We supply power-line and hut repair crews in the mountains. Tools and spares now go up on foot or by chartered crewed helicopter, which is slow and often not available. We need an unmanned helicopter that a two-person team brings in a van, flies from a small clearing and packs up again the same hour. Our own workshop will build and maintain 40 a year for our bases.

Most loads hang below the aircraft and are let go by remote command. Cameras and survey instruments are fixed underneath instead, on the 40 mm round clamps we already own. Clearings are uneven and landings are not always gentle. If the drive fails in flight, the pilot must still be able to steer the aircraft down. On the ground, one person must be able to shut the drive off by hand without reaching into the rotor area.

Our chargers and ground packs are 24 V, and the aircraft has to work with them.

| Need | Target or limit |
|---|---|
| Payload | 30 kg |
| Flight time with full payload | 60 minutes |
| Take-off mass, all included | at most 110 kg |
| Ground covered, rotors turning | at most 3.5 x 3.5 m |
| Packed in the van, blades off | at most 3.0 m long, 0.9 m wide, 1.1 m high |
| Electrical system | 24 V |
| Touchdown without lasting damage | 1 m/s at full load |
| Weather | 0 to 35 °C, light rain |
| Drive shut-off by hand | from outside the rotors' sweep |
| After loss of drive | still steerable |
| Volume | 40 a year |

---

## Mass and power come first

I budget 53 kg for the empty machine. The pieces add up to nearer 60, so I size everything for 60 + 30 payload + 7 fuel = 97 kg.

An hour's hover takes about 13 kW at the motor. Batteries at 0.2 kWh/kg would weigh 65 kg and leave 15 kg of the 110 for the whole airframe. It has to be petrol: a bought liquid-cooled rotary engine of 16 kW at 6,000 rpm, weighing about 9 kg.

## Which rotors fit a 3.5 m clearing

I compare layouts at an equal disc area of 6.5 m².

| Layout | At this size | Verdict |
|---|---|---|
| One rotor and a tail rotor | 2.88 m rotor, 3.43 m long; the tail rotor takes about 1 kW | fits barely, wastes lift |
| Two rotors on one axis | the upper head adds about 0.2 m: 1.18 m packed | too high, and its controls must pass the lower rotor |
| Two intermeshing rotors | two of 2.70 m, hubs 380 mm apart | chosen |

The two rotors turn opposite ways, so their torques cancel and no tail rotor takes power from the lift.

## Keeping the blades apart

Each mast leans out 15°. With a blade 5° down on its teeter stop, it crosses the other hub's centre at 380 x tan 10° = 67 mm. With a 10° lean that would be 33 mm. The other grip's 19 mm radius and the trailing edge's dip at 12° of pitch, 61 x sin 12° = 13 mm, would use up all but 1 mm.

The teeter stop is a 24 mm bore round the spindle's 22 mm boss, 24 mm long. The pitch arms are only 40 mm, so they stay low. I estimate about 20 mm between a blade and the other head at 12° of pitch, and 10 mm at 19°, which is full collective plus 7° of cyclic. This has to be tested.

Both masts are geared to one cross shaft, a quarter turn apart. A crown wheel of 40 teeth makes that exactly ten teeth.

## From 6,000 to 1,050 rpm

One bevel step of 5.7:1 on a 14-tooth pinion needs 80 teeth. At module 3 that wheel is 240 mm across, and the masts' feet are only 225 mm apart. So a toothed belt halves the speed first (22 to 44 teeth), a mitre pair turns the drive across, and 14 to 40 teeth finish it.

After losses and the generator, the rotors get 128 N m together; a 97 kg hover needs 103. That is 1.24 times at sea level; at 2,000 m the engine loses about 18% and a hover needs about 3% more, which leaves 0.99: too little for the full load. The mitre pair carries 48 N m at a mean radius of 27.7 mm, or 1.7 kN on the teeth, so the gears are case-hardened. Their teeth are straight, which the shop can mill; they will be noisier than spiral ones.

Two sprag freewheels of 85 N m each sit in the large pulley. The clutch passes at most 35 x 2 = 70 N m. With the engine stopped, the rotors run on in phase.

## Heads and blades

A 1.35 kg blade centred about 0.62 m out pulls 1.35 x 0.62 x 110² = 10 kN. A steel spar takes this at the root: its eye has (40 - 16) x 5 = 120 mm², so 83 MPa. Its strip further out, 60 mm², still needs a fatigue sum. It also lies near the leading edge as a balance weight. A thrust bearing in each grip carries the pull, and the two radial bearings slide.

The blade halves are routed from phenolic laminate and bonded over the spar. This needs no mould, but the blades must be spun on a test stand before any flight.

## Steering

Three servos move each swashplate. I allow 8 N m of pitch moment a blade, which is 200 N in each link. With the two links pulling opposite ways, the worst servo sees 183 N x 20 mm = 3.7 N m centred; I estimate 4.5 at worst. It is rated at 4, with 8 peak, so such loads must stay short. The greatest stroke is 4.9 + 48 x sin 10° = 13.2 mm. With the pushrods' slant, that takes the horn to about 44° of its 45.

Full tilt gives 8° of cyclic pitch; the flight controller holds it to 7°. The teeter stop allows 5°, so airspeed must first tilt the rotor back by 2°: how the limit rises with speed has to be worked out. Held on the ground, 7° would load the stops. On the ground and in the hover the controller therefore holds it to 3°. That leaves 2° to the stop's 5° for the tilt that wind adds, which I estimate at 1.3° in 10 m/s; whether 3° still steers well enough in gusts has to be tested.

## Cooling, wiring and stopping

A nose fan blows through the radiator, and a duct leads the hot air out of the spine. It sheds 10 kW at 75 K over the air; a loaded hover makes 9 kW. At 35 °C the coolant reaches 35 + 75 x 0.9 = 103 °C, which leaves little. Full power makes 9 x 16 / 12.9 = 11.2 kW, or 119 °C: the radiator must grow, or climbs stay short.

The 24 V bus feeds separately fused rails. The stop button cuts ignition and fuel pump, while the servos stay on the battery. Cables to engine and nose are tied along the side plates; those of the two tail switches run through the boom. No wire enters a turning part.

## Frame, legs and load

Two 3 mm side plates, 180 mm apart, hold engine, tank, gearbox and boom. The tank lies under the masts, so balance hardly shifts as it empties.

I take a hard landing as 3 g, which puts 0.71 kN on each leg. Over the leg's 144 mm of sideways splay alone that is 103 N m, or 265 MPa in a 22 x 1.2 mm tube. Mild steel would yield; hardened alloy steel springs back. But even with the rotors still carrying the weight, 3 g from 1 m/s takes 1² / (3 x 9.81) = 0.034 m of give, and the front feet also stand 212 mm forward: the legs' stiffness and stress, on one skid too, are still to be calculated.

The load release hangs under the tank's floor, beside a 40 mm carrier tube for the clamps.

| Pieces | Material | Process and what it asks |
|---|---|---|
| Hubs, grips, swash rings | 7075 | turned and milled |
| Masts, shafts | 42CrMo4 | turned, hardened, ground; masts hard-chromed for the sliding swashplate |
| Bevel gears | 16MnCr5 | turned, milled, hardened; bore and back ground |
| Gearcase, towers | 6061 | milled, turned; shims set each mesh |
| Side plates | 6061 | laser-cut, flat |
| Landing gear | 42CrMo4 tube | bent, notched, welded, then hardened |
| Shell halves | ABS | thermoformed; must draw off sideways |
| Doors, ducts, tail | PA12 | printed; no tools at 40 a year |
| Tank | HDPE | rotomoulded; 2° draft |
| Boom | 304 tube | sawn; non-magnetic near the compass |

Engine, clutch, belt, servos, bearings, fan and radiator are bought.

## Building and servicing it

Each mast gets its crown wheel and tower on the bench, where the press force goes through the mast's foot and not through bearing balls. Both units drop into the warmed gearcase. The frame closes round tank, engine and tail, and the gearbox goes in from above. The engine slides up 15 mm to let the belt on, and jack screws tension it.

Doors in the left flank reach engine and fuel pump; a top hatch reaches the battery, but only the rear edge of the power board. A shell half comes off only after the landing gear, because the hoops stand outside it. Each blade comes off with one bolt.

## Check against the brief

The model below doesn't yet have the rotor brake, which must be in before it is released.

| Target | Verdict |
|---|---|
| Payload 30 kg | to be tested; 1.24 times hover torque at sea level, 0.99 at 2,000 m; the buyer must say how high the clearings lie, which may call for a stronger engine |
| 60 minutes | to be tested; 7 kg of fuel at 12.9 kW x 0.4 kg/kWh gives about 80 |
| 110 kg | 97 by estimate, to be weighed; the empty budget is overrun |
| 3.5 x 3.5 m | met: 3.09 long, 3.04 wide at the teeter stop |
| Packed size | met: 2.69 x 0.74 x 0.98 m |
| 24 V | met on board; whether the chargers suit a lithium pack is a question for the buyer; there is no outside socket, so chargers and ground packs plug in at the battery, under the hatch |
| 1 m/s touchdown | not shown; legs to be calculated, then tested |
| 0 to 35 °C, light rain | to be tested; hot days may cost payload, and the nose fan, the top vent and the gaps round the masts are open to rain, so the bare power board needs a coating |
| Shut-off outside the sweep | met: the button is 389 mm behind it |
| Steerable without drive | freewheels and battery provide for it; to be tested |
| 40 a year | not costed; only shell and tank need moulds |
| Two people, same hour | to be timed; 60 kg is 30 each to lift, so a ramp or wheels must be added |
| Uneven clearings | open; the steepest slope it can stand on must be found |
| Release, 40 mm clamps | the tube is 40 mm; the release is to be tested |

The main weakness is on the ground. The outer blade tips sweep 570 mm above it, 460 at the teeter stop, and nothing halts the rotors after shut-off. Nobody may approach until they stand still. This need is missed: the gearbox must get a brake, on the rotors' side of the freewheels, that halts them after shut-off and cannot grip in flight; its torque, heat and weight have to be worked out.

On the tail's flank, the stop button would want a hand beside the tail, 304 mm from the sweep. It therefore faces backward in the end of the tail cap, so that a 2 m pole, which travels in the van, can press it from well behind the blades. The cap's rim, 44 mm wide inside, stands 3 mm beyond the button, so that no branch brushing past presses it in flight; a thin one, end-on, still could, so the rim needs a sprung lid.

design.py (build123d, millimetres) builds the pieces and their assembly, and ends with product, the parts list, where each made piece names the folder of its shop programs. Its other words: bodies: what moves as one, the first standing still; joins: how the copies of a body hold; joints: a tree, each at 0 in the pose drawn; stops: copies that meet at the end of a range; loops: pins that close a linkage; couples: gears, screws, belts and cables; cables: drawn only; order: each copy with the way it comes from, and how far; show: about six seconds of the product at work; carries: the load of its use; yearly: how many are made in a year; spec: the ratings, loads, sizes and flows of such a product; drives: what moves each axis; tools: tool points with their payload; balances: it walks, flies, swims or balances. Part 1 of 5:

FILE: design.py
"""Unmanned helicopter with two intermeshing two-blade rotors. x forward, y left, z up; the origin lies on the floor between the hubs."""

import math
from bisect import bisect
from collections import defaultdict, namedtuple
from contextlib import contextmanager
from functools import cache

from build123d import *


# ================================================================ Sizes
# Rotors. Heights along a mast count from the hub's centre.
ROTOR_R, HUB_Y, HUB_Z, CANT = 1350, 190, 920, 15
AZIMUTH, COLLECTIVE = 9, 5
CHORD, LEADING, THICKNESS, EDGE_LAND = 85, 24, 0.13, 1.2  # NACA 0013
TIP_SWEEP, TIP_CHORD = 40, 36
ROOT_W, ROOT_T, ROOT_END, AEROFOIL_FROM, BOLT_R, BOLT_D = 44, 20, 128, 230, 102, 10
FOLDS = {"left": ([-97, 97], [-69, 97]), "right": ([-97, 97], [-97, 93])}
BLADE_SPAR_NOSE, BLADE_SPAR_W, BLADE_SPAR_T, BLADE_SPAR_END = 4, 12, 5, 1300  # it brings the centre of mass ahead of the pitch axis
HOLLOW_SPAN, HOLLOW_FROM, HOLLOW_R = (240, 1295), 20, 5.5
HOLLOW_STEPS = [(39, 4.1), (49, 3.5), (57, 2.8), (64, 2.1), (70, 1.4)]  # each one's end behind the leading edge, and its depth in a half
BOND_LINE = 0.05
GRIP_D, GRIP_FROM, GRIP_END, GRIP_WEB, FORK_FROM, FORK_R = 38, 26, 120, 50, 72, 6.5
FORK_D, FORK_FLARE, THRUST_BORE = 46, (60, 72), 28.5
FORK_W, CHEEK_R, CHEEK, CHEEK_FROM = 29, 19, 20.5, 86  # the fork is wider than the bearings that pass it, so its cheeks are flat and solid
BUSH_D, BUSH_L, ROOT_PLATE_D = 16, FORK_W - 0.1, 34  # the bolt clamps the root between its plates until the cheeks land on the bush
ARM_T, ARM_SEAT, ARM_FOOT, ARM_SLOT, ARM_R, ARM_SCREWS = 10, 16.5, 6, 60, 40, (38.5, 46.5)  # a short arm stays low under the other rotor's blades
HUB_L, HUB_W, HUB_FOOT, HUB_NECK, HUB_BOLT_Z, HUB_FLAT = 44, 40, -67, (27, 34), -42, 12.5
SPINDLE_D, SPINDLE_MID, BOSS_D, BOSS_L = 15, 18, 22, 24
TEETER_BORE, TEETER = 24, 5  # on this stop a blade still passes over the other head
TEETER_PIN, TEETER_BUSH, TEETER_FLANGE, TEETER_PLAY = 8, (10, 7.5), (15, 1), 0.1  # ISO 3547 bush: outside and length, and its flange
DAMPER_D, DAMPER_L, SHIM_T = 33, 8, 0.5
MAST_D, MAST_TOP, PITCH_ROD_D = 17, -24, 8
MAST_BODY, APEX = 22, -300  # the mast's axis meets the cross shaft's at APEX
# Bearings as bore, outside, width (ISO 15 and ISO 104)
B6003, B6203, B6303 = (17, 35, 10), (17, 40, 12), (17, 47, 14)
B6902, B6808, B51102, GE17 = (15, 28, 7), (40, 52, 7), (15, 28, 9), (17, 30, 10)
PRESS, WARM_PRESS, TIGHT, SLIP = 0.02, 0.025, 0.01, 0.03  # interference in aluminium, in the input's warm housing (N7, for C3 bearings) and on a journal (k5); a pin's play
SEAT_6303 = B6303[1] - WARM_PRESS
SEAT_6003, SEAT_6203, SEAT_6902, SEAT_6808, SEAT_GE17 = (size[1] - PRESS for size in (B6003, B6203, B6902, B6808, GE17))
SHIMS = {"Shim": (15, 21), "Gear shim": (17, 24), "Seat shim": (25, 35)}  # DIN 988; those in the gearbox are chosen to set each mesh and each mast's end play
FLOAT = 0.3  # a shaft's second bearing stands this far off its seat's floor, and a shaft's end this far under its washer
SEAL, FREEWHEEL = (30, 47, 7), (25, 52, 15)  # DIN 3760 and CSK 25 PP
FREEWHEEL_KEYWAY, INNER_KEY, OUTER_KEY = 2, (8, 22), (6, 22)  # the depth of its keyways; width and length of the keys in its bore and rim

# Controls
SWASH_Z, UPPER_R, UPPER_Z, LOWER_R, LOWER_Z = -139, 33, 15, 48, -2.5  # the swashplate's centre and its two circles of balls
SWASH_TILT, COLLAR_PIN, COLLAR_PIN_ANGLE = 10, 3, 135  # the GE 17's rated tilt; the flight controller keeps the cyclic pitch within 7 degrees, and within 3 on the ground and in the hover
LUG_W, LUG_T, TURNING_D, FIXED_D, FIXED_T, RETAINER_T = 10, 8, 44, 66, 9, 2
PUSHROD_L, STUD_L, SET_L = 45, 20, 6
BALL_D, BALL_W, EYE_D, EYE_W, LINK_L, LINK_THREAD = 10, 12, 14, 4, 24, 14  # M4 ball link
FOLLOWER_PIVOT, FOLLOWER_L, FOLLOWER_DROOP, FOLLOWER_T, COLLAR_D, COLLAR_T, CLEVIS_L = 19, 26, 17, 4, 30, 10, 16
SERVO_ANGLES, SERVO_R, SERVO_Z, HORN = (-90, 30, 150), 42, -211, 20
SERVO_L, SERVO_W, SERVO_AXIS, SERVO_EARS, SERVO_HOLES = 66, 30, 16.5, 83, (18, 75)  # the 66 x 30 class
SERVO_TOP, SERVO_SEAT, SERVO_BACK, EAR_T = -17, -32, -73, 4  # from the plane of its pushrod
PLATE_T, SERVO_PLATE, DECK_T = 8, (18, 66), 4
GUIDE_R, GUIDE_W, GUIDE_H, GUIDE_SLOT, GUIDE_PIN = 54, 24, 53, 41, 4

# Gearbox. Heights on a tower count from APEX.
MODULE, ADDENDUM, DEDENDUM, PRESSURE, BACKLASH = 3, 0.8, 1.1, 20, 0.12
PINION_TEETH, CROWN_TEETH, MITRE_TEETH, CROWN_FACE, MITRE_FACE = 14, 40, 22, 14, 15  # the mitre pair bears 840 MPa at full power, before load factors
MITRE_BACK, CROWN_BACK, PINION_BORE, CROWN_WINDOW, CROWN_PCD = 40, 32, 15, 20, 60
KEY_W, KEY_SHAFT, KEY_HUB, KEY_HEIGHTS = 5, 3, 2.3, {5: 5, 6: 4, 8: 5}  # DIN 6885 B; the freewheels take the low form
CASE_L, CASE_W, CASE_TOP, CASE_FOOT, CASE_BOTTOM, PAN_Y = 96, 176, 45, -25, -40, 117
ROOM_L, ROOM_W, ROOM_TOP, ROOM_R = 64, 162, 32, 12
BAY_L, BAY_W, BAY_TOP = 72, 88, 37  # round the mitre pair
RIB_GAP, RIB_GAPS = 11, {141: 12, 155: 8, 169: 4}  # between the cooling ribs under each pan: y and depth
PAN_D, PAN_BORE, PAN_H, PAN_PCD, RELIEF_D, RELIEF_H = 152, 126, 24, 140, 29, 19
SPIGOT_L, FLANGE_T, TOWER_D, TOWER_BORE, TOWER_H, DECK_PCD, SPIGOT_BORE = 7, 6, 52, 40, 124, 44, 102
INPUT_BORE, INPUT_FLANGE, INPUT_PCD, INPUT_D, INPUT_WAIST, INPUT_BEARING, INPUT_END = 72, 94, 83, 56, 40, 82, 104
SUMP_T, BLOCK_W, BLOCK_LIP, BLOCK_BORE, LIP_D = 8, 48, 2, 34, 30
BREATHER_AT, DIPSTICK_D, DIPSTICK_L = (-22, -15), 3, 70  # the dipstick passes behind the cross shaft, into the oil
WASHER_D, PULLEY_WASHER_D, WASHER_T, CORD, GROOVE_W, GROOVE_H = 22, 30, 2, 1.5, 2, 1.2

# Engine and cooling
BELT_PITCH, BELT_W, BELT_TEETH, BELT_BACK, BELT_LAND, BELT_TOOTH = 8, 30, 75, 1.55, 0.69, 5  # HTD 600-8M-30
BELT_X, BELT_CENTRES, SMALL_TEETH, LARGE_TEETH, PULLEY_W = 134, 165.6, 22, 44, 34
PULLEY_TIP_R = 1  # ISO 13050 H8M
BULKHEAD_X, BULKHEAD_TOP, MOUNT_L, MOUNT_PITCH = 196, 74, 20, 124
TENSION, SLACKEN = 2, 15  # the engine slides so far down to tighten the belt, and up to let it pass the clutch's flange
JACK_L, JACK_W, JACK_H, JACK_Y, JACK_LEDGE, JACK_SCREW = 28, 18, 12, 78, 30, 40
ENGINE_L, ENGINE_FOOT, CLUTCH_D, CLUTCH_BORE, CLUTCH_END, SILENCER_H, EXHAUST_X = 146, 82, 90, 17, 188, 44, 60
PIPE_D, PIPE_WALL, PIPE_X, PIPE_DROP, PIPE_L, PIPE_ANGLE = 26, 1, 20, 16, 30, 30
SNORKEL_D, SNORKEL_WALL, SNORKEL_L, SNORKEL_FOOT, BOOT_D, BOOT_L = 35, 1, 226, 2, 43, 28
AIR_BOX_Z, AIR_BOX_D, AIR_HOLE = 142, 64, 40
FAN_WALL_X, FAN_WALL_Z, FAN_T, FAN_PITCH = 436, (350, 752), 38, 140
RADIATOR_T, RADIATOR_W, RADIATOR_H, RADIATOR_GAP, RADIATOR_EARS = 52, 176, 206, 6, (120, 224)
HEADER_H, HOSE_Y, HOSE_D, CLIP_ROOM = 21, 68, 23, 3  # EPDM coolant hose 16 x 23, and the room round it for its clip
# The duct leads the radiator's air up to the vent in the spine: x and z along its floor and roof, and half width and z up its side
DUCT_FLOOR, DUCT_ROOF = [(338, 558), (294, 648), (92, 826), (92, 850)], [(348, 730), (270, 826), (270, 850)]
DUCT_SIDE, DUCT_WALL = [(83, 715), (35, 826)], 1.5
FOAM_W, FOAM_T = 6, 9

# Frame
FRAME_Y, FRAME_T, FRAME_FOOT = 90, 3, 322
RAIL_L, RAIL_W, RAIL_H, FOOT_X, RAIL_SCREWS = 174, 20, 25, 66, (-77, -55, 55, 77)
BOOM_D, BOOM_WALL, BOOM_Z, BOOM_FROM, BOOM_TO = 40, 1.5, 612, -1500, -245
BOOM_BLOCKS, BOOM_BLOCK_T, BOOM_BLOCK_H = (-385, -260), 14, 58
TRAY_T, TRAY_H, TRAYS = 2, 22, {"Upper tray": (-260, 660), "Lower tray": (-185, 505)}
TRAY_ENDS, TRAY_SCREWS = {"Upper tray": (-250, 130), "Lower tray": (-60, 60)}, {"Upper tray": (-110, 0, 110), "Lower tray": (-45, 45)}
UNDER_Z, TIE_XS, TIE_H, TIE_ROOM, TIE_W, TIE_T = 566, (-62, 50, 200, 300), 22, 7.2, 4.8, 1.3  # the looms along the side plates
STRAP_Y, STRAP_W, STRAP_T = 70, 20, 1.5
BOARD_L, BOARD_W, BOARD_T, BOARD_X, BOARD_HOLES, STANDOFF_L = 110, 150, 1.6, 5, (98, 138), 10
FORMERS = {"Front former": (-850, (682, 600)), "Rear former": (-1120, (660, 594))}  # x, and the heights of the shell's screws
FORMER_T, FORMER_RIM, FORMER_WEB, SHELF_W, SHELF_H, BOOM_LOOM_Z = 12, 11, 2, 20, 28, 676
# Bought units on the trays and formers: what carries it, place on it, and size; each has an ear with an M4 hole at both ends
UNITS = {
    "Battery": ("Upper tray", (-160, 0), (150, 76, 66)),
    "Engine controller": ("Lower tray", (0, -30), (70, 90, 30)),
    "Fuel pump": ("Lower tray", (0, 55), (70, 36, 38)),
    "Flight controller": ("Upper tray", (95, 0), (44, 84, 24)),
    "Radio": ("Front former", (50, 0), (60, 40, 20)),
    "Satellite receiver": ("Rear former", (44, 0), (48, 40, 18)),  # its compass is 580 from the battery, and no metal stands above its antenna
}
UNIT_EAR, UNIT_EAR_T = 11, 3
POST_D = 14
COCK_X, COCK_Z = -110, 360  # the gear oil's drain cock, over the belly's opening

# Landing gear and tank
TUBE_D, TUBE_WALL, BEND_R, TRACK = 22, 1.2, 44, 720
SKID_FROM, SKID_KNEE, SKID_TOE, SKID_RISE, SKID_R = -318, 520, 92, 37, 66
FEET_X, KINKS_Z, HOOP_Y, HOOP_X, HOOP_Z, HOOP_R, HOOP_RAKE = (-192, 428), (250, 262), 216, 2, 462, 95, 28
HOOP_BOLT_Z, HOOP_BOLT_ANGLE = 435, 110
FERRULE_D, FERRULE_WALL, FERRULE_L = 10, 1.5, TUBE_D + 2  # welded through the hoop, so that its bolts don't crush it
CROSS_Z, CROSS_DROP, CROSS_BEND = 301, 20, 30
SADDLE_L, SADDLE_T, SADDLE_H, CAP_H, CAP_GAP, CAP_SCREWS = 44, 16, 39, 18, 0.5, 33
TANK_R, TANK_Z, TANK_W, TANK_CORNER, TANK_EDGE, TANK_GAP = 73, 350, 408, 22, 12, 2.5
TANK_WALL, TANK_DRAFT = 3, 2
WELL_X, WELL_L, WELL_W, WELL_H, WELL_R = 83, 38, 122, 8, 12  # the tank's well sits in a window of its floor, which holds it sideways

# Payload rack
RACK_X, RACK_Z, RACK_D, RACK_Y = -10, 268, 30, 264
CARRIER_Z, CARRIER_D, CARRIER_L, RACK_WALL = 213, 40, 330, 2
HANGER_Y, HANGER_T, HANGER_W = 45, 20, 58
END_L, END_W, END_H, SLEEVE_D, SLEEVE_L, END_CAP = 45, 40, 48, 38, 34, 5
RACK_FORK_T, RACK_HOOK_T = 4, 8
RELEASE_X, RELEASE_Z = 34, 180

# Shell. Half sections: x, height of the spine, then (half width, height) of the canopy's edge, the valley, the shoulder, the crease, the flank under it and the chine, then the height of the keel.
SKIN = [
    (-1680, 632, (15, 630), (24, 622), (31, 612), (33, 600), (30, 585), (20, 568), 566),
    (-1380, 660, (20, 657), (31, 647), (40, 634), (42, 618), (39, 598), (27, 574), 571),
    (-1100, 683, (24, 679), (37, 668), (47, 652), (50, 633), (46, 610), (33, 580), 576),
    (-850, 708, (28, 703), (44, 690), (55, 672), (59, 648), (54, 622), (38, 584), 579),
    (-720, 728, (32, 723), (50, 706), (63, 684), (68, 653), (62, 625), (44, 580), 575),
    (-600, 750, (42, 744), (64, 724), (80, 697), (87, 658), (77, 626), (56, 566), 560),
    (-480, 768, (58, 761), (88, 741), (108, 711), (118, 664), (101, 630), (76, 532), 525),
    (-360, 792, (74, 784), (115, 766), (148, 735), (164, 668), (134, 636), (108, 478), 469),
    (-240, 822, (86, 814), (135, 798), (190, 765), (208, 672), (168, 636), (146, 408), 397),
    (-120, 846, (90, 839), (140, 825), (220, 797), (237, 675), (192, 634), (182, 336), 323),
    (0, 862, (88, 854), (130, 840), (234, 812), (247, 666), (200, 560), (198, 323), 310),
    (100, 866, (86, 858), (130, 838), (235, 778), (247, 620), (201, 564), (199, 323), 310),
    (180, 865, (92, 856), (138, 792), (237, 708), (244, 556), (203, 492), (199, 323), 310),
    (260, 860, (100, 848), (152, 720), (237, 638), (238, 476), (213, 410), (199, 323), 310),
    (340, 851, (104, 836), (165, 650), (233, 574), (231, 450), (223, 390), (195, 326), 313),
    (420, 836, (102, 819), (171, 590), (224, 528), (222, 445), (215, 395), (186, 335), 322),
    (500, 812, (94, 796), (166, 542), (212, 503), (209, 452), (202, 400), (176, 347), 334),
    (600, 774, (78, 761), (146, 524), (192, 492), (189, 454), (182, 404), (160, 365), 353),
    (700, 718, (61, 709), (112, 518), (168, 488), (165, 460), (160, 418), (141, 385), 375),
    (800, 650, (49, 644), (86, 513), (138, 486), (136, 462), (132, 438), (120, 405), 396),
    (916, 567, (44, 563), (72, 508), (99, 484), (101, 468), (100, 455), (92, 433), 426),
]
SKIN_BLENDS = (0, 26, 14, 14, 9, 22, 28, 0)  # how far each line of a section is rounded off
SHELL_END, NOSE_X, NOSE_Z = -1380, SKIN[-1][0], 500
SKIN_STATIONS = [*range(SHELL_END, -780, 60), *range(-780, -140, 40), *range(-140, 860, 25), 860, 880, 895]
NOSE_R, NOSE_RAKE, RAKE_FROM = 10, 0.55, 600  # the blunt face leans forward
NOSE_DRAFT = 0.07  # and is a shallow vee
SHELL_WALL, SEAM = 2.5, 0.2
LAPS, LAP_W, LAP_T, LAP_RIB = {"Spine lap": (-292, -54), "Canopy lap": (286, 600)}, 26, 2, (3, 8)  # strips under the seam, from x to x
# The intake runs through the nose from side to side. Its corners as x, z and blend: at the skin, and in the middle.
INTAKE_RIM = [(506, 750, 34), (526, 640, 60), (588, 514, 26), (730, 510, 60), (888, 512, 62), (760, 624, 80), (640, 696, 80)]
INTAKE_THROAT = [(492, 752, 30), (492, 640, 60), (492, 522, 26), (700, 519, 60), (844, 521, 62), (742, 620, 80), (630, 690, 80)]
INTAKE_LIP, INTAKE_WALL, INTAKE_GAP = 9, 1.5, 0.6
INTAKE_JOINT = 610  # it is printed in two lengths and glued
FAN_X, FAN_Z, FAN_OPENING, FAN_HUB, FAN_BLADES = INTAKE_THROAT[0][0], 631, 160, 80, 9
MAST_HOLE_Y, MAST_HOLE_D = 166, 104
# Notches in the seam: the way of a disc cutter in x and z, its diameter, the depth from the seam and the corners' radius
VENT = ([(128, 878), (232, 874)], 100, 40, 8)
BELLY = ([(-100, 292), (-30, 281), (340, 281)], 125, 125, 0)  # no plastic lies under the silencer
COVER = ((-70, 106), (70, 106))  # between the masts
SHELL_SCREWS = {"Chine post": (248, 348), "Cheek post": (338, 479), "Nose post": (714, 438)}  # x, z
TAIL_SCREW = (-1368, 618)
LAMP_X, LAMP_Z, LAMP_L, LAMP_H, LAMP_T = 576, 428, 104, 50, 20
FILLER_X, FILLER_Y = -190, 112
HATCH, PANE = ((-580, 62), (-275, 104)), ((-550, 40), (-400, 62))  # x and half width of each end
HATCH_T, HATCH_LAP, HATCH_GAP, GASKET_W, GASKET_SQUEEZE = 2.5, 18, 0.3, 6, 0.15
# Doors in the left flank, as x and z of their corners: to belt, plug, air filter and coolant cap, and to fuel filter and engine controller
DOORS = {"Engine door": [(150, 820), (450, 780), (450, 600), (330, 600), (150, 755)], "Pump door": [(-262, 628), (-108, 628), (-108, 506), (-262, 506)]}
LID_HOLE, LID_INSERT_D, LID_INSERT_L = 4.7, 8, 5.5
CONE_END, CAP_L, CAP_RIM_D, TAIL_WALL, TAIL_SPIGOT = SKIN[0][0], 62, 44, 1.5, 24
FIN_ROOT, FIN_TIP = (-1395, 215, 640), (-1490, 88, 777)  # leading edge, chord, height
STAB_X, STAB_Z, STAB_DROOP, STAB_FROM, STAB_SPAN, STAB_CHORDS = -1474, 612, 19, 46, 272, (165, 84)
# Place and inward way of the switches, which are reached from behind, outside the rotors' discs
TAIL_SWITCHES, SWITCH_BOSS, SWITCH_INSERT_D = {"Stop switch": ((-1727, 0, 599), (1, 0, 0)), "Main switch": ((-1620, 0, 566), (0, 0, 1))}, (20, 12), 12
TAIL_THICKNESS, SPAR_D, SPAR_L, SPARS = 0.09, 6, 80, (35, 85)

# ================================================================ Sketches and holes that many pieces use
X, Y, Z = Vector(1, 0, 0), Vector(0, 1, 0), Vector(0, 0, 1)
UP, DOWN = (Align.CENTER, Align.CENTER, Align.MIN), (Align.CENTER, Align.CENTER, Align.MAX)
FLIP = Rot(180, 0, 0)
PITCH = {2.5: 0.45, 3: 0.5, 4: 0.7, 5: 0.8, 6: 1, 8: 1.25, 10: 1.5, 16: 2}  # ISO 261
CLEARANCE = {2.5: 2.9, 3: 3.4, 4: 4.5, 5: 5.5, 6: 6.6, 8: 9, 10: 11}  # ISO 273
CLINCH, STANDOFF_D = {4: (5.4, 7.9, 2), 6: (8.7, 11, 4)}, 4.2  # self-clinching nuts: hole, body and height
Drilling = namedtuple("Drilling", "at along d depth kind pilot pilot_depth")


def sin(degrees):
    return math.sin(math.radians(degrees))


def cos(degrees):
    return math.cos(math.radians(degrees))


def tan(degrees):
    return math.tan(math.radians(degrees))


def polar(r, angle, z=0.0):
    return Vector(r * cos(angle), r * sin(angle), z)


def point(place, *p):
    return (place * Pos(Vector(*p))).position


def way(place, v):
    return point(place, v) - place.position


def corners(length, width):
    return [(a * length / 2, b * width / 2) for a in (-1, 1) for b in (-1, 1)]


def drilled(at, along, d, depth):
    return Drilling(Vector(at), Vector(along), d, depth, "drill", d, depth)


def passing(at, along, m, depth):
    return drilled(at, along, CLEARANCE[m], depth)


def tapped(at, along, m, depth):
    return Drilling(Vector(at), Vector(along), m, depth, "tap", round(m - PITCH[m] + 0.01, 1), depth + 2.5 * PITCH[m])


def reamed(at, along, d, depth):
    return Drilling(Vector(at), Vector(along), d, depth, "ream", round(d - 0.2, 1) if d < 13 else d - 0.5, depth)


def moved(place, holes):
    return [h._replace(at=point(place, h.at), along=way(place, h.along)) for h in holes]


def over(holes, grip):
    """The clearance holes of a piece of that thickness which is screwed on over tapped holes."""
    return [passing(h.at - h.along * grip, h.along, h.d, grip) for h in holes]


def drill(holes):
    """Cuts holes into the part that is being built: the thread or reamed length, the pilot and its point."""
    for h in holes:
        with Locations(Plane(h.at, z_dir=h.along)):
            Cylinder(h.d / 2, h.depth, align=UP, mode=Mode.SUBTRACT)
            if h.kind != "drill":
                Cylinder(h.pilot / 2, h.pilot_depth, align=UP, mode=Mode.SUBTRACT)
                with Locations((0, 0, h.pilot_depth)):
                    Cone(h.pilot / 2, 0, 0.3 * h.pilot, align=UP, mode=Mode.SUBTRACT)


def disc(d, start, end, at=Location(), mode=Mode.ADD):
    """A cylinder along z of that place, in the part that is being built."""
    with Locations(at * Pos(0, 0, min(start, end))):
        Cylinder(d / 2, abs(end - start), align=UP, mode=mode)


def block(x, y, z, mode=Mode.ADD):
    """A box between those pairs of coordinates, in the part that is being built."""
    with Locations(tuple(sum(v) / 2 for v in (x, y, z))):
        Box(*(abs(b - a) for a, b in (x, y, z)), mode=mode)


def stepped(start, *steps, edge=0.5, bore=False):
    """Radii and heights of a shaft or bore, from steps of (diameter, end), with a lead-in chamfer on each edge that stands out."""
    into, points = (1 if bore else -1), []
    for k, (d, end) in enumerate(steps):
        first, last = (i in (-1, len(steps)) or (steps[i][0] - d) * into > 3 * edge for i in (k - 1, k + 1))
        points += [(d / 2 + into * edge, start), (d / 2, start + edge)] if first else [(d / 2, start)]
        points += [(d / 2, end - edge), (d / 2 + into * edge, end)] if last else [(d / 2, end)]
        start = end
    return points


def outline(points, plane=Plane.XY, r=0):
    """A sketch through corners, all rounded by r."""
    with BuildSketch(plane) as sketch:
        with BuildLine():
            Polyline(*points, close=True)
        make_face()
        if r:
            fillet(sketch.vertices(), r)
    return sketch.sketch


def shifted(points, by):
    """An open line of corners, moved to its right."""
    points = [Vector(p) for p in points]
    right = [(b - a).normalized().cross(Z) for a, b in zip(points, points[1:])]
    return [p + (m + n) * (by / (1 + m.dot(n))) for p, m, n in zip(points, right[:1] + right, right + right[-1:])]


def half_section(outside, inside=None):
    inside = inside or [(0, outside[0][1]), (0, outside[-1][1])]
    return outline(outside + [p for p in inside[::-1] if p not in outside], Plane.XZ)


def aerofoil_points(chord, thickness):
    """Distance from the leading edge and half thickness of a symmetric NACA section, with a land at both edges."""
    shares = [(EDGE_LAND / 2 / (1.48 * thickness * chord)) ** 2 if k == 0 else 1 - cos(7.5 + 8.25 * k) for k in range(11)]
    return [(chord * (s - shares[0]) / (1 - shares[0]), 5 * thickness * chord * (0.2969 * s**0.5 - 0.126 * s - 0.3516 * s**2 + 0.2843 * s**3 - 0.1036 * s**4) + s * EDGE_LAND / 2) for s in shares]


def aerofoil(plane, points):
    """The section with its leading edge at the plane's origin and its chord along the plane's x."""
    lower = [(u, -v) for u, v in points]
    with BuildSketch(plane) as sketch:
        with BuildLine():
            Spline(*points)
            Line(points[-1], lower[-1])
            Spline(*lower)
            Line(lower[0], points[0])
        make_face()
    return sketch.sketch


def ring(points):
    return Wire([Edge.make_spline(points, periodic=True, parameters=list(range(len(points) + 1)))])


def mirrored(piece, plane=Plane.XZ):
    with BuildPart() as other:
        mirror(piece, plane)
    return other.part


ALONG_X, ALONG_Y = Rot(0, 90, 0), Rot(-90, 0, 0)  # turn a piece's z that way


# ================================================================ Rotor heads
# Blade sections: radius, y of the leading edge, points. The section is symmetric, so one blade serves both rotors.
BLADE_SECTIONS = [
    (ROOT_END, ROOT_W / 2, [(ROOT_W * k / 10, ROOT_T / 2) for k in range(11)]),
    (AEROFOIL_FROM, LEADING, aerofoil_points(CHORD, THICKNESS)),
    (ROTOR_R - TIP_SWEEP, LEADING, aerofoil_points(CHORD, THICKNESS)),
    (ROTOR_R, LEADING - CHORD + TIP_CHORD, aerofoil_points(TIP_CHORD, THICKNESS)),
]
BLADE_HOLES = [reamed((BOLT_R, 0, ROOT_T / 2), -Z, BUSH_D, ROOT_T)]


def blade_spar_outline(grow=0.0):
    """An eye round the bush, which runs out into a strip behind the leading edge."""
    r, end = LEADING - BLADE_SPAR_NOSE + grow, BLADE_SPAR_END + grow
    neck = Vector(AEROFOIL_FROM - BOLT_R, r - BLADE_SPAR_W - 2 * grow)
    leave = math.degrees(math.atan2(neck.Y, neck.X) - math.acos(r / neck.length))
    top, back, heel, neck = (X * BOLT_R + p for p in (polar(r, 90), polar(r, 180), polar(r, leave), neck))
    with BuildSketch() as sketch:
        with BuildLine():
            ThreePointArc(top, back, heel)
            Polyline(heel, neck, (end, neck.Y), (end, r), top)
        make_face()
        fillet(sketch.vertices().sort_by_distance(neck)[0], 2 * CHORD)
        fillet(sketch.vertices().group_by(Axis.X)[-1], HOLLOW_R + grow)
    return sketch.sketch


def hollow_outline(end):
    return outline([(x, LEADING - u) for x, u in zip((*HOLLOW_SPAN, *HOLLOW_SPAN[::-1]), (end, end, HOLLOW_FROM, HOLLOW_FROM))], r=HOLLOW_R)


@cache
def make_blade():
    """One half of the blade, hollowed behind the spar; the halves are bonded over it."""
    with BuildPart() as blade:
        loft([aerofoil(Plane((r, y, 0), -Y, -X), points) for r, y, points in BLADE_SECTIONS], ruled=True)
        block((BOLT_R, ROOT_END), (-ROOT_W / 2, ROOT_W / 2), (-ROOT_T / 2, ROOT_T / 2))
        disc(ROOT_W, -ROOT_T / 2, ROOT_T / 2, Pos(BOLT_R, 0, 0))
        split(bisect_by=Plane.XY)
        extrude(blade_spar_outline(BOND_LINE), BLADE_SPAR_T / 2 + BOND_LINE, Z, mode=Mode.SUBTRACT)
        for end, depth in HOLLOW_STEPS:
            extrude(hollow_outline(end), depth, Z, mode=Mode.SUBTRACT)
        drill(BLADE_HOLES)
    return blade.part


@cache
def make_blade_back():
    return mirrored(make_blade(), Plane.XY)


@cache
def make_blade_spar():
    """Balance weight and tension strap in one: the blade's pull of 10 kN is 83 MPa across its eye."""
    with BuildPart() as spar:
        extrude(blade_spar_outline(), BLADE_SPAR_T / 2, both=True)
        drill(BLADE_HOLES)
    return spar.part


def spacer_profiles(bore, outside, length):
    return stepped(0, (outside, length), edge=0.3), stepped(0, (bore, length), edge=0.3, bore=True)


def turned_spacer(*sizes):
    with BuildPart() as spacer:
        revolve(half_section(*spacer_profiles(*sizes)), Axis.Z)
    return spacer.part


BLADE_BUSH = (BOLT_D + SLIP, BUSH_D - BOND_LINE, BUSH_L)
ROOT_PLATE = (BUSH_D, ROOT_PLATE_D, (FORK_W - ROOT_T) / 2 - SLIP)


@cache
def make_blade_bush():
    return turned_spacer(*BLADE_BUSH)


@cache
def make_root_plate():
    """With 15 kN in the bolt, the two plates hold the blade's lag by 58 N m, against 32 from the engine."""
    return make_sleeve(*ROOT_PLATE)


# Grip, pitch arm and spindle lie along z, with the pitch arm toward y.
SHIM_AT = GRIP_WEB + B51102[2]
SPINDLE_END = SHIM_AT + SHIM_T + B6902[2]
THRUST_RECESS = (THRUST_BORE, GRIP_WEB, SHIM_AT + SHIM_T)  # both washers of the thrust bearing stand clear of the bore
GRIP_OUT = stepped(GRIP_FROM, (GRIP_D, GRIP_END), edge=1.5)[:2] + list(zip((GRIP_D / 2, FORK_D / 2), FORK_FLARE)) + stepped(GRIP_FROM, (FORK_D, GRIP_END), edge=1.5)[2:]
GRIP_IN = stepped(GRIP_FROM, (SEAT_6902, GRIP_FROM + B6902[2]), (SPINDLE_D + 6, GRIP_WEB), (SEAT_6902, SPINDLE_END + 1), bore=True) + [(SEAT_6902 / 2 + 0.5, GRIP_END)]
GRIP_ARM_HOLES = [tapped((0, ARM_SEAT, z), -Y, 4, 9) for z in ARM_SCREWS]
GRIP_BOLT_HOLES = [reamed((CHEEK, 0, BOLT_R), -X, BOLT_D + SLIP, 2 * CHEEK + 1)]


@cache
def make_grip():
    with BuildPart() as grip:
        revolve(half_section(GRIP_OUT, GRIP_IN), Axis.Z)
        disc(*THRUST_RECESS, mode=Mode.SUBTRACT)
        with BuildSketch(Plane.XZ):  # the fork
            with Locations((0, FORK_FROM)):
                RectangleRounded(FORK_W, GRIP_END, FORK_R, align=(Align.CENTER, Align.MIN))
        extrude(amount=GRIP_D, both=True, mode=Mode.SUBTRACT)
        with BuildSketch(Plane.YZ):  # its cheeks end round
            with Locations((0, BOLT_R)):
                Rectangle(2 * GRIP_D, GRIP_D, align=(Align.CENTER, Align.MIN))
                Circle(CHEEK_R, mode=Mode.SUBTRACT)
        extrude(amount=GRIP_D, both=True, mode=Mode.SUBTRACT)
        for s in (-1, 1):  # seats of bolt and nut
            block((s * CHEEK, s * GRIP_D), (-GRIP_D, GRIP_D), (CHEEK_FROM, GRIP_END), Mode.SUBTRACT)
        with BuildSketch(Plane((0, ARM_SEAT, 0), Z, Y)):  # its walls take the pitch arm's twist
            SlotOverall(2 * ARM_SLOT, ARM_T + SLIP)
        extrude(amount=ARM_FOOT, mode=Mode.SUBTRACT)
        drill(GRIP_ARM_HOLES + GRIP_BOLT_HOLES)
    return grip.part


ARM_TIP, ARM_BACK, ARM_INSIDE = ARM_R - BALL_W / 2, ARM_SEAT + ARM_FOOT, 26  # its inside passes the teeter pin's screw
ARM_OUTLINE = [(ARM_SEAT, 29), (ARM_SEAT, 54), (ARM_BACK, 54), (ARM_BACK, 33), (ARM_TIP, 25), (ARM_TIP, -7), (ARM_INSIDE, -7), (ARM_INSIDE, 22)]
ARM_HOLES = [*over(GRIP_ARM_HOLES, ARM_FOOT), tapped((0, ARM_TIP, 0), -Y, 4, ARM_TIP - ARM_INSIDE + 2)]


@cache
def make_pitch_arm():
    with BuildPart() as arm:
        extrude(outline(ARM_OUTLINE, Plane.YZ, 2.7), ARM_T / 2, both=True)
        drill(ARM_HOLES)
    return arm.part


SPINDLE_JOURNAL = SPINDLE_D - 0.01  # g6: the radial bearings slide, so that the thrust bearing takes all the pull
SPINDLE_OUT = stepped(-SPINDLE_END, (SPINDLE_JOURNAL, -GRIP_FROM), (SPINDLE_MID, -BOSS_L / 2), (BOSS_D, BOSS_L / 2), (SPINDLE_MID, GRIP_FROM), (SPINDLE_JOURNAL, SPINDLE_END), edge=0.3)
SPINDLE_END_HOLES = [tapped((0, 0, s * SPINDLE_END), -Z * s, 10, 21) for s in (1, -1)]
SPINDLE_PIN_HOLES = [reamed((0, BOSS_D / 2, 0), -Y, TEETER_PIN - PRESS, BOSS_D + 1)]
TEETER_PIN_L = HUB_W + 2 * (TEETER_FLANGE[1] + TEETER_PLAY)
TEETER_PIN_HOLES = [tapped((0, 0, s * TEETER_PIN_L / 2), -Z * s, 4, 8.5) for s in (1, -1)]


@cache
def make_spindle():
    with BuildPart() as spindle:
        revolve(half_section(SPINDLE_OUT), Axis.Z)
        drill(SPINDLE_END_HOLES + SPINDLE_PIN_HOLES)
    return spindle.part


HUB_COLUMN = [(HUB_NECK[0] / 2 - 1, HUB_FOOT), (HUB_NECK[0] / 2, HUB_FOOT + 1), (HUB_NECK[0] / 2, HUB_FOOT + 12), (HUB_NECK[1] / 2, -HUB_W / 2 - 8), (HUB_NECK[1] / 2, -HUB_W / 2)]
HUB_SOCKET = stepped(HUB_FOOT, (MAST_D, MAST_TOP), bore=True)[:2] + [(MAST_D / 2, MAST_TOP)]
HUB_BOLT_HOLES = [drilled((HUB_FLAT, 0, HUB_BOLT_Z), -X, 6.1, 2 * HUB_FLAT)]
HUB_PIN_HOLES = [reamed((0, HUB_W / 2, 0), -Y, TEETER_BUSH[0] - PRESS, HUB_W + 1)]  # the bushes stand 34 apart: 36 MPa at full torque


@cache
def make_hub():
    with BuildPart() as hub:
        with BuildSketch(Plane.YZ):
            Circle(HUB_W / 2)
            Rectangle(HUB_W, HUB_W / 2, align=(Align.CENTER, Align.MAX))
        extrude(amount=HUB_L / 2, both=True)
        revolve(half_section(HUB_COLUMN), Axis.Z)
        revolve(half_section(HUB_SOCKET), Axis.Z, mode=Mode.SUBTRACT)
        disc(TEETER_BORE, -HUB_L, HUB_L, ALONG_X, Mode.SUBTRACT)  # it stops the spindle's boss
        for s in (-1, 1):
            disc(DAMPER_D, s * (HUB_L / 2 - DAMPER_L), s * HUB_L, ALONG_X, Mode.SUBTRACT)
            block((s * HUB_FLAT, s * HUB_L), (-HUB_W, HUB_W), (HUB_FOOT, HUB_BOLT_Z + 11), Mode.SUBTRACT)  # seats of bolt and nut
        drill(HUB_BOLT_HOLES + HUB_PIN_HOLES)
    return hub.part


PITCH_BALL, UPPER_BALL = Vector(0, ARM_R * cos(COLLECTIVE), ARM_R * sin(COLLECTIVE)), Vector(0, UPPER_R, SWASH_Z + UPPER_Z)
PITCH_LINK_L = (PITCH_BALL - UPPER_BALL).length
TRACKING = 5  # bare thread at each end, for the jam nut and for tracking the blade by half turns of an eye
ROD_BODY, ROD_STUD = PITCH_LINK_L / 2 - LINK_L - TRACKING, LINK_THREAD - 1
PITCH_ROD_OUT = stepped(-ROD_BODY - ROD_STUD, (4, -ROD_BODY), (PITCH_ROD_D, ROD_BODY), (4, ROD_BODY + ROD_STUD))
ROD_RELIEFS = [(3, ROD_BODY, ROD_BODY + 1.6), (3, -ROD_BODY - 1.6, -ROD_BODY)]  # diameter, from, to


def groove(d, start, end):
    return outline([(d / 2, start), (d / 2 + 3, start), (d / 2 + 3, end), (d / 2, end)], Plane.XZ)


@cache
def make_pitch_rod():
    with BuildPart() as rod:
        revolve(half_section(PITCH_ROD_OUT), Axis.Z)
        for relief in ROD_RELIEFS:
            revolve(groove(*relief), Axis.Z, mode=Mode.SUBTRACT)
    return rod.part


# ================================================================ Swashplates and servo mounts
TURNING_TOP, TURNING_LUGS = UPPER_Z + LUG_T / 2, (90, -90, 0)
TURNING_FOOT = -GE17[2] / 2
FIXED_TOP = TURNING_FOOT + B6808[2]
TURNING_OUT = stepped(TURNING_FOOT, (B6808[0] + TIGHT, FIXED_TOP), (TURNING_D - 1, TURNING_TOP - 1))
TURNING_IN = stepped(TURNING_FOOT, (SEAT_GE17, GE17[2] / 2), (GE17[1] - 3, TURNING_TOP), bore=True)
TURNING_HOLES = [tapped(polar(UPPER_R - BALL_W / 2, a, UPPER_Z), polar(-1, a), 4, 9.5) for a in TURNING_LUGS]
INNER_RETAINER_HOLES = [tapped(polar((GE17[1] + B6808[0]) / 4, 45 + 90 * k, TURNING_FOOT), Z, 2.5, 5) for k in range(4)]
OUTER_RETAINER_HOLES = [tapped(polar((B6808[1] + FIXED_D) / 4, 120 * k, FIXED_TOP), -Z, 2.5, 5) for k in range(3)]


def star(d, reach, angles, plane, r=5.5):
    """A disc with lugs, rounded where they meet it."""
    with BuildSketch(plane) as sketch:
        Circle(d / 2)
        for a in angles:
            Rectangle(reach, LUG_W, rotation=a, align=(Align.MIN, Align.CENTER))
        fillet([v for v in sketch.vertices() if abs(Vector(v).length - d / 2) < 0.01 and any(abs(abs(Vector(v).dot(polar(1, a + 90))) - LUG_W / 2) < 0.01 for a in angles)], r)
    return sketch.sketch


@cache
def make_turning_ring():
    with BuildPart() as part:
        revolve(half_section(TURNING_OUT), Axis.Z)
        extrude(star(TURNING_D, UPPER_R - BALL_W / 2, TURNING_LUGS, Plane.XY.offset(TURNING_TOP - LUG_T)), LUG_T)
        revolve(half_section(TURNING_IN), Axis.Z, mode=Mode.SUBTRACT)
        drill(TURNING_HOLES + INNER_RETAINER_HOLES)
    return part.part


FIXED_REACH, PIN_SEAT = LOWER_R - BALL_W / 2, 8
FIXED_HOLES = [*(tapped(polar(FIXED_REACH, a, LOWER_Z), polar(-1, a), 4, 10) for a in SERVO_ANGLES), reamed((0, FIXED_REACH, LOWER_Z), -Y, GUIDE_PIN - PRESS, PIN_SEAT)]


def seat(d, depth, top, at=Location()):
    """Cuts a bearing's seat with its lead-in."""
    disc(d, top - depth, top, at, Mode.SUBTRACT)
    with Locations(at * Pos(0, 0, top)):
        Cone(d / 2, d / 2 + 0.5, 0.5, align=DOWN, mode=Mode.SUBTRACT)


@cache
def make_fixed_ring():
    with BuildPart() as part:
        extrude(star(FIXED_D, FIXED_REACH, (*SERVO_ANGLES, 90), Plane.XY.offset(FIXED_TOP - FIXED_T)), FIXED_T)
        Hole(B6808[1] / 2 - 1.5)
        seat(SEAT_6808, B6808[2], FIXED_TOP)
        drill(FIXED_HOLES + OUTER_RETAINER_HOLES)
    return part.part


def retainer(bore, outside, holes):
    """A flat ring that shuts a swashplate's bearings in."""
    with BuildPart() as part:
        disc(outside, holes[0].at.Z, holes[0].at.Z - holes[0].along.Z * RETAINER_T)
        Hole(bore / 2)
        drill(over(holes, RETAINER_T))
    return part.part


@cache
def make_inner_retainer():
    return retainer(GE17[1] - 3, TURNING_D - 1, INNER_RETAINER_HOLES)


@cache
def make_outer_retainer():
    return retainer(B6808[1] - 3, FIXED_D, OUTER_RETAINER_HOLES)


FOLLOWER_Z = UPPER_BALL.Z + FOLLOWER_L * sin(FOLLOWER_DROOP) + math.sqrt((LINK_L + CLEVIS_L) ** 2 - (FOLLOWER_PIVOT + FOLLOWER_L * cos(FOLLOWER_DROOP) - UPPER_R) ** 2)
COLLAR_HOLES = [reamed((FOLLOWER_PIVOT, LUG_W / 2, 0), -Y, 4 - PRESS, LUG_W + 1), tapped((-COLLAR_D / 2, 0, 0), X, 5, 9)]
COLLAR_PIN_HOLES = [drilled(polar(s * COLLAR_D / 2, COLLAR_PIN_ANGLE), polar(-s, COLLAR_PIN_ANGLE), COLLAR_PIN, COLLAR_D / 2) for s in (1, -1)]  # the pin drives and clocks the collar; the set screw takes up its play


@cache
def make_follower_collar():
    with BuildPart() as collar:
        extrude(star(COLLAR_D, FOLLOWER_PIVOT + 5, [0], Plane.XY, 2), COLLAR_T / 2, both=True)
        with BuildSketch():  # the fork for the arm
            with Locations((FOLLOWER_PIVOT - 7, 0)):
                RectangleRounded(COLLAR_D, FOLLOWER_T + 0.2, 1.6, align=(Align.MIN, Align.CENTER))
        extrude(amount=COLLAR_T, both=True, mode=Mode.SUBTRACT)
        seat(MAST_D + 0.02, COLLAR_T, COLLAR_T / 2)
        drill(COLLAR_HOLES + COLLAR_PIN_HOLES)
    return collar.part


FOLLOWER_HOLES = [reamed((x, 0, FOLLOWER_T), -Z, 4 + SLIP, FOLLOWER_T + 1) for x in (0, FOLLOWER_L)]


@cache
def make_follower_arm():
    with BuildPart() as arm:
        with BuildSketch():
            SlotCenterPoint((FOLLOWER_L / 2, 0), (FOLLOWER_L, 0), 8)
        extrude(amount=FOLLOWER_T)
        drill(FOLLOWER_HOLES)
    return arm.part


# Servo plate, deck and guide have their origin on the mast's axis, at the top of the tower.
DECK_Z = APEX + TOWER_H
PLATE_H, PLATE_MID = TOWER_H - PAN_H - FLANGE_T, SERVO_SEAT - PLATE_T / 2
SERVO_MID = SERVO_Z - DECK_Z + SERVO_AXIS - SERVO_L / 2
SERVO_TURNS = [Rot(0, 0, a) for a in SERVO_ANGLES]
EAR_HOLES = [tapped((SERVO_R + x, SERVO_SEAT, SERVO_MID + z), -Y, 4, PLATE_T + 2) for x, z in corners(*SERVO_HOLES)]
PLATE_TOP_HOLES = [tapped((x, PLATE_MID, 0), -Z, 4, 10) for x in (SERVO_PLATE[0] + 7, SERVO_PLATE[1] - 7)]
PLATE_DOWEL_HOLES = [reamed((SERVO_R, PLATE_MID, -PLATE_H), Z, 4 - PRESS, 5)]


@cache
def make_servo_plate():
    with BuildPart() as plate:
        with BuildSketch(Plane.XZ.offset(-SERVO_SEAT)):
            with Locations((SERVO_PLATE[0], 0)):
                RectangleRounded(SERVO_PLATE[1] - SERVO_PLATE[0], PLATE_H, 2, align=(Align.MIN, Align.MAX))
            with Locations((SERVO_R, SERVO_MID)):
                RectangleRounded(SERVO_W + 1, SERVO_L + 1, 3.2, mode=Mode.SUBTRACT)
        extrude(amount=PLATE_T)
        drill(EAR_HOLES + PLATE_TOP_HOLES + PLATE_DOWEL_HOLES)
    return plate.part


GUIDE_HOLES = [tapped((x, GUIDE_R + PLATE_T / 2, DECK_T), Z, 4, 10) for x in (-7.5, 7.5)]
GUIDE_POST_HOLES = [passing((0, GUIDE_R, DECK_T + 7.5), Y, 4, PLATE_T)]


@cache
def make_swash_guide():
    with BuildPart() as guide:
        with BuildSketch(Plane.XZ.offset(-GUIDE_R - PLATE_T)):
            with Locations((0, DECK_T)):
                RectangleRounded(GUIDE_W, GUIDE_H, 1.5, align=(Align.CENTER, Align.MIN))
            with Locations((0, DECK_T + GUIDE_H)):
                SlotOverall(2 * GUIDE_SLOT, GUIDE_PIN + 0.2, rotation=90, mode=Mode.SUBTRACT)
        extrude(amount=PLATE_T)
        drill(GUIDE_HOLES + GUIDE_POST_HOLES)
    return guide.part


TOWER_TOP_HOLES = [tapped(polar(DECK_PCD / 2, a), -Z, 4, 10) for a in SERVO_ANGLES]
DECK_HOLES = over(TOWER_TOP_HOLES + [h for turn in SERVO_TURNS for h in moved(turn, PLATE_TOP_HOLES)] + GUIDE_HOLES, DECK_T)


@cache
def make_servo_deck():
    """Ties the three servo plates to the tower, and holds the mast's bearings down against the lift."""
    arm = [(31, 6), (31, -8), (SERVO_PLATE[1], PLATE_MID + 7), (SERVO_PLATE[1], PLATE_MID - 7), (14, PLATE_MID - 7)]
    with BuildPart() as deck:
        extrude(outline([point(turn, *p) for turn in SERVO_TURNS for p in arm[::-1]], r=5), DECK_T, Z)
        block((-GUIDE_W / 2 - 3, GUIDE_W / 2 + 3), (TOWER_D / 2, GUIDE_R + PLATE_T + 3), (0, DECK_T))
        Hole(LIP_D / 2)
        drill(DECK_HOLES)
    return deck.part


# ================================================================ Gearbox
SHAFT_Z, APEX_Y = HUB_Z + APEX * cos(CANT), HUB_Y + APEX * sin(CANT)

PINION_CONE = math.degrees(math.atan2(sin(90 + CANT), CROWN_TEETH / PINION_TEETH + cos(90 + CANT)))
PINION_SEAT = MITRE_BACK + B6203[2]
ONE_KEY, TWO_KEYS = (0,), (0, 180)  # their turns from +x
# A bevel gear has its apex at the origin, its teeth toward +z and a shim behind its back. first: where its first gap lies, in pitches; root: how far the fillets narrow a gap.
Bevel = namedtuple("Bevel", "teeth cone face bore hub back rim first root keys windows", defaults=[()])
CROWN_WINDOWS = [drilled(polar(CROWN_PCD / 2, 30 + 60 * k), -Z, CROWN_WINDOW, CROWN_BACK) for k in range(6)]
PINION = Bevel(PINION_TEETH, PINION_CONE, CROWN_FACE, PINION_BORE, 27, APEX_Y - PINION_SEAT - SHIM_T, 1, 0, (0.35, 0.94), ONE_KEY)
CROWN = Bevel(CROWN_TEETH, 90 + CANT - PINION_CONE, CROWN_FACE, MAST_D, 32, CROWN_BACK - SHIM_T, 6, 0.5, (0.85, 1), TWO_KEYS, CROWN_WINDOWS)
MITRE = Bevel(MITRE_TEETH, 45, MITRE_FACE, B6203[0], 30, MITRE_BACK - SHIM_T, 1.5, 0, (0.45, 1), TWO_KEYS)


def cone_point(gear, height, toe=False):
    """Radius and z of the point so far above the pitch cone at the heel, or of its image at the toe."""
    length = MODULE * gear.teeth / 2 / sin(gear.cone)
    share = 1 - toe * gear.face / length
    return share * (length * sin(gear.cone) + height * cos(gear.cone)), share * (height * sin(gear.cone) - length * cos(gear.cone))


def gear_front(gear):
    return -cone_point(gear, -DEDENDUM * MODULE - 0.5, True)[1]


def gear_blank(gear):
    """Outside and inside of the turned blank."""
    tip, toe, rim = cone_point(gear, ADDENDUM * MODULE), cone_point(gear, ADDENDUM * MODULE, True), cone_point(gear, -DEDENDUM * MODULE - gear.rim)
    outside = [(gear.hub / 2 - 0.5, -gear.back), (gear.hub / 2, 0.5 - gear.back), (gear.hub / 2, rim[1]), rim, tip, toe]
    return outside, [*stepped(-gear.back, (gear.bore, -gear_front(gear)), bore=True), cone_point(gear, -DEDENDUM * MODULE - 0.5, True), toe]


def gear_flank(gear):
    """Points of one involute flank at the heel, from the root to past the tip, for a gap that lies toward +x."""
    pitch = MODULE * gear.teeth / 2 / cos(gear.cone)
    base, root, tip = pitch * cos(PRESSURE), pitch - DEDENDUM * MODULE, pitch + ADDENDUM * MODULE + 0.6
    points = []
    for k in range(7):
        r = root + (tip - root) * k / 6
        roll = math.acos(min(base / r, 1))
        half = ((math.pi * MODULE / 2 + BACKLASH) / 2 / pitch - tan(PRESSURE) + math.radians(PRESSURE) + math.tan(roll) - roll) * max(base / r, 1)
        half *= dict(enumerate(gear.root)).get(k, 1)
        radius, z = cone_point(gear, r - pitch)
        points.append(polar(radius, math.degrees(half) / cos(gear.cone), z))
    return points


def gap_section(gear, distance):
    """The gap between two teeth, square to the pitch line, so far from the apex."""
    flank = [p * (distance / p.dot(Vector(sin(gear.cone), 0, -cos(gear.cone)))) for p in gear_flank(gear)]
    other = [Vector(p.X, -p.Y, p.Z) for p in flank]
    return Face(Wire([Edge.make_spline(flank), Edge.make_line(flank[-1], other[-1]), Edge.make_spline(other), Edge.make_line(other[0], flank[0])]))


def bevel_gear(gear):
    length = MODULE * gear.teeth / 2 / sin(gear.cone)
    with BuildPart() as gap:
        loft([gap_section(gear, length - gear.face - 0.3), gap_section(gear, length + 0.5)], ruled=True)
    with BuildPart() as wheel:
        revolve(half_section(*gear_blank(gear)), Axis.Z)
        with PolarLocations(0, gear.teeth, 360 / gear.teeth * gear.first):
            add(gap.part, mode=Mode.SUBTRACT)
        for turn in gear.keys:
            block((0, cos(turn) * (gear.bore / 2 + KEY_HUB)), (-KEY_W / 2, KEY_W / 2), (-gear.back, 0), Mode.SUBTRACT)
        drill(gear.windows)
    return wheel.part


@cache
def make_pinion():
    return bevel_gear(PINION)


@cache
def make_crown_wheel():
    return bevel_gear(CROWN)


@cache
def make_mitre_gear():
    return bevel_gear(MITRE)


# Shafts lie along z. The keys are square-ended and bear over their whole length: 145 MPa at most at full power, a pair counting as one and a half.
Keyway = namedtuple("Keyway", "d middle length turns width depth", defaults=[ONE_KEY, KEY_W, KEY_SHAFT])


def key_seats(key):
    return [Rot(0, 0, turn) * Location(Plane((key.d / 2 - key.depth, 0, key.middle), Z, X)) for turn in key.turns]


def keyed_shaft(outside, keyways, holes):
    with BuildPart() as shaft:
        revolve(half_section(outside), Axis.Z)
        for key in keyways:
            with BuildSketch(*key_seats(key)):
                SlotCenterToCenter(key.length, key.width)
            extrude(amount=key.d / 2, mode=Mode.SUBTRACT)
        drill(holes)
    return shaft.part


MAST_SHOULDER = TOWER_H - 2 * B6003[2]
JOURNAL = MAST_D + TIGHT
MAST_OUT = stepped(FLOAT - B6003[2], (JOURNAL, CROWN_BACK), (MAST_BODY, MAST_SHOULDER), (JOURNAL, TOWER_H + 2), (MAST_D - 0.04, MAST_TOP - APEX))
MAST_KEYS = [Keyway(MAST_D, (CROWN.back + gear_front(CROWN)) / 2 - 1, 20, CROWN.keys)]
MAST_END_HOLES = [tapped((0, 0, FLOAT - B6003[2]), Z, 6, 16)]
MAST_BOLT_HOLES = [drilled((MAST_D / 2, 0, HUB_BOLT_Z - APEX), -X, 6.1, MAST_D), *moved(Pos(0, 0, FOLLOWER_Z - APEX), COLLAR_PIN_HOLES)]


@cache
def make_mast():
    return keyed_shaft(MAST_OUT, MAST_KEYS, MAST_END_HOLES + MAST_BOLT_HOLES)


CROSS_END, MITRE_MID = APEX_Y - gear_front(PINION) - FLOAT, (MITRE.back + gear_front(MITRE)) / 2
CROSS_OUT = stepped(-CROSS_END, (PINION_BORE, FLOAT - PINION_SEAT), (JOURNAL, -MITRE_BACK), (MAST_BODY, gear_front(MITRE)), (JOURNAL, PINION_SEAT - FLOAT), (PINION_BORE, CROSS_END))
CROSS_KEYS = [*(Keyway(PINION_BORE, s * (CROSS_END + PINION_SEAT) / 2, 14) for s in (1, -1)), Keyway(MITRE.bore, MITRE_MID, 14, MITRE.keys)]
CROSS_END_HOLES = [tapped((0, 0, s * CROSS_END), -Z * s, 6, 16) for s in (1, -1)]


@cache
def make_cross_shaft():
    return keyed_shaft(CROSS_OUT, CROSS_KEYS, CROSS_END_HOLES)


INPUT_OUT = stepped(gear_front(MITRE) + FLOAT, (JOURNAL, INPUT_BEARING + B6303[2]), (SEAL[0], BELT_X - FREEWHEEL[2]), (FREEWHEEL[0] + TIGHT, BELT_X + FREEWHEEL[2] - FLOAT))
INPUT_KEYS = [CROSS_KEYS[2], Keyway(FREEWHEEL[0], BELT_X + 1, INNER_KEY[1], ONE_KEY, INNER_KEY[0], KEY_HEIGHTS[INNER_KEY[0]] + 0.1 - FREEWHEEL_KEYWAY)]
INPUT_END_HOLES = [tapped((0, 0, INPUT_OUT[0][1]), Z, 6, 16), tapped((0, 0, INPUT_OUT[-1][1]), -Z, 6, 16)]


@cache
def make_input_shaft():
    return keyed_shaft(INPUT_OUT, INPUT_KEYS, INPUT_END_HOLES)


@cache
def make_sleeve(bore, outside, length):
    with BuildPart() as sleeve:
        Cylinder(outside / 2, length, align=UP)
        Hole(bore / 2)
    return sleeve.part


def make_end_washer():
    return make_sleeve(CLEARANCE[6], WASHER_D, WASHER_T)


def make_pulley_washer():
    return make_sleeve(CLEARANCE[6], PULLEY_WASHER_D, WASHER_T)


INPUT_SHOULDER = MITRE_BACK + B6303[2]
CROWN_SPACER, INPUT_SPACER = ((MAST_D + 0.1, MAST_BODY, length) for length in (gear_front(CROWN), INPUT_BEARING - INPUT_SHOULDER))


@cache
def make_crown_spacer():
    """Through it the end screw clamps the crown wheel against the mast's shoulder."""
    return turned_spacer(*CROWN_SPACER)


@cache
def make_input_spacer():
    """Carries the end screw's clamp from one inner ring to the other."""
    return turned_spacer(*INPUT_SPACER)


# The gearcase has its origin in the middle of the cross shaft.
PANS = [Rot(0, 0, turn) * Pos(0, APEX_Y, 0) * Rot(-CANT, 0, 0) for turn in (0, 180)]
RAIL_Y = FRAME_Y + FRAME_T + RAIL_W / 2
PAN_HOLES = [tapped(polar(PAN_PCD / 2, 45 + 90 * k, PAN_H), -Z, 5, 12) for k in range(4)]
INPUT_HOLES = [tapped(polar(INPUT_PCD / 2, 45 + 90 * k, CASE_L / 2), -Z, 5, 8) for k in range(4)]
SUMP_HOLES = [tapped((s * (CASE_L + ROOM_L) / 4, y, CASE_BOTTOM), Z, 5, 12) for s in (-1, 1) for y in (-80, -44, 44, 80)]
SUMP_DOWEL_HOLES = [reamed((s * (CASE_L + ROOM_L) / 4, s * 62, CASE_BOTTOM), Z, 4 - PRESS, 5)._replace(pilot_depth=6) for s in (-1, 1)]  # they locate the cross shaft to the masts and the input
FOOT_HOLES = [tapped((x, y, CASE_FOOT), Z, 8, 17) for x, y in corners(2 * FOOT_X, 2 * RAIL_Y)]
PICKUP_HOLE, BREATHER_HOLE = tapped((0, 31, CASE_TOP), -Z, 8, 11), tapped((*BREATHER_AT, CASE_TOP), -Z, 10, 12)
DRAIN_HOLE, ELBOW_HOLE = (tapped((0, y, CASE_BOTTOM - SUMP_T), Z, 8, SUMP_T + 4) for y in (20, -12))


@cache
def make_gearcase():
    with BuildPart() as case:
        with BuildSketch(Plane.XY.offset(CASE_FOOT)) as plan:
            Rectangle(CASE_L, CASE_W)
            with Locations((0, PAN_Y), (0, -PAN_Y)):
                Circle(PAN_D / 2)
            fillet([v for v in plan.vertices() if abs(abs(v.X) - CASE_L / 2) < 0.01], ROOM_R)
        extrude(amount=CASE_TOP - CASE_FOOT)
        with BuildSketch(Plane.XY.offset(CASE_BOTTOM)):
            RectangleRounded(CASE_L, CASE_W, 6)
        extrude(amount=CASE_FOOT - CASE_BOTTOM)
        with BuildSketch(Plane.XY.offset(CASE_BOTTOM)):  # room for the cross shaft
            RectangleRounded(ROOM_L, ROOM_W, ROOM_R)
        extrude(amount=ROOM_TOP - CASE_BOTTOM, mode=Mode.SUBTRACT)
        with BuildSketch(Plane.XY.offset(CASE_BOTTOM)):
            RectangleRounded(BAY_L, BAY_W, ROOM_R)
        extrude(amount=BAY_TOP - CASE_BOTTOM, mode=Mode.SUBTRACT)
        for y, depth in RIB_GAPS.items():
            with Locations((0, y, CASE_FOOT), (0, -y, CASE_FOOT)):
                Box(PAN_D, RIB_GAP, depth, align=UP, mode=Mode.SUBTRACT)
        for pan in PANS:
            with Locations(pan * Pos(0, 0, PAN_H)):  # the tower's face
                Box(2 * PAN_D, 2 * PAN_D, CASE_TOP, align=UP, mode=Mode.SUBTRACT)
            seat(PAN_BORE, PAN_H, PAN_H, pan)
            seat(SEAT_6003, B6003[2] + SHIM_T, 0, pan)
            disc(RELIEF_D, -RELIEF_H, 0, pan, Mode.SUBTRACT)
            drill(moved(pan, PAN_HOLES))
        seat(INPUT_BORE, CASE_L / 4, CASE_L / 2, ALONG_X)
        drill([*moved(ALONG_X, INPUT_HOLES), *SUMP_HOLES, *SUMP_DOWEL_HOLES, *FOOT_HOLES, PICKUP_HOLE, BREATHER_HOLE])
    return case.part


# A bearing block has its bore along z and its foot toward -x.
BLOCK_HOLES = [tapped((CASE_BOTTOM, y, (B6203[2] - BLOCK_LIP) / 2), X, 6, 12) for y in (-15, 15)]
BLOCK_DOWEL_HOLES = [reamed((CASE_BOTTOM, 0, (B6203[2] - BLOCK_LIP) / 2), X, 4 - PRESS, 5)]
CROSS = Location(Plane((0, 0, 0), Z, Y))
BLOCKS = [CROSS * turn * Pos(0, 0, MITRE_BACK - play) for turn, play in ((Location(), FLOAT), (FLIP, 0))]
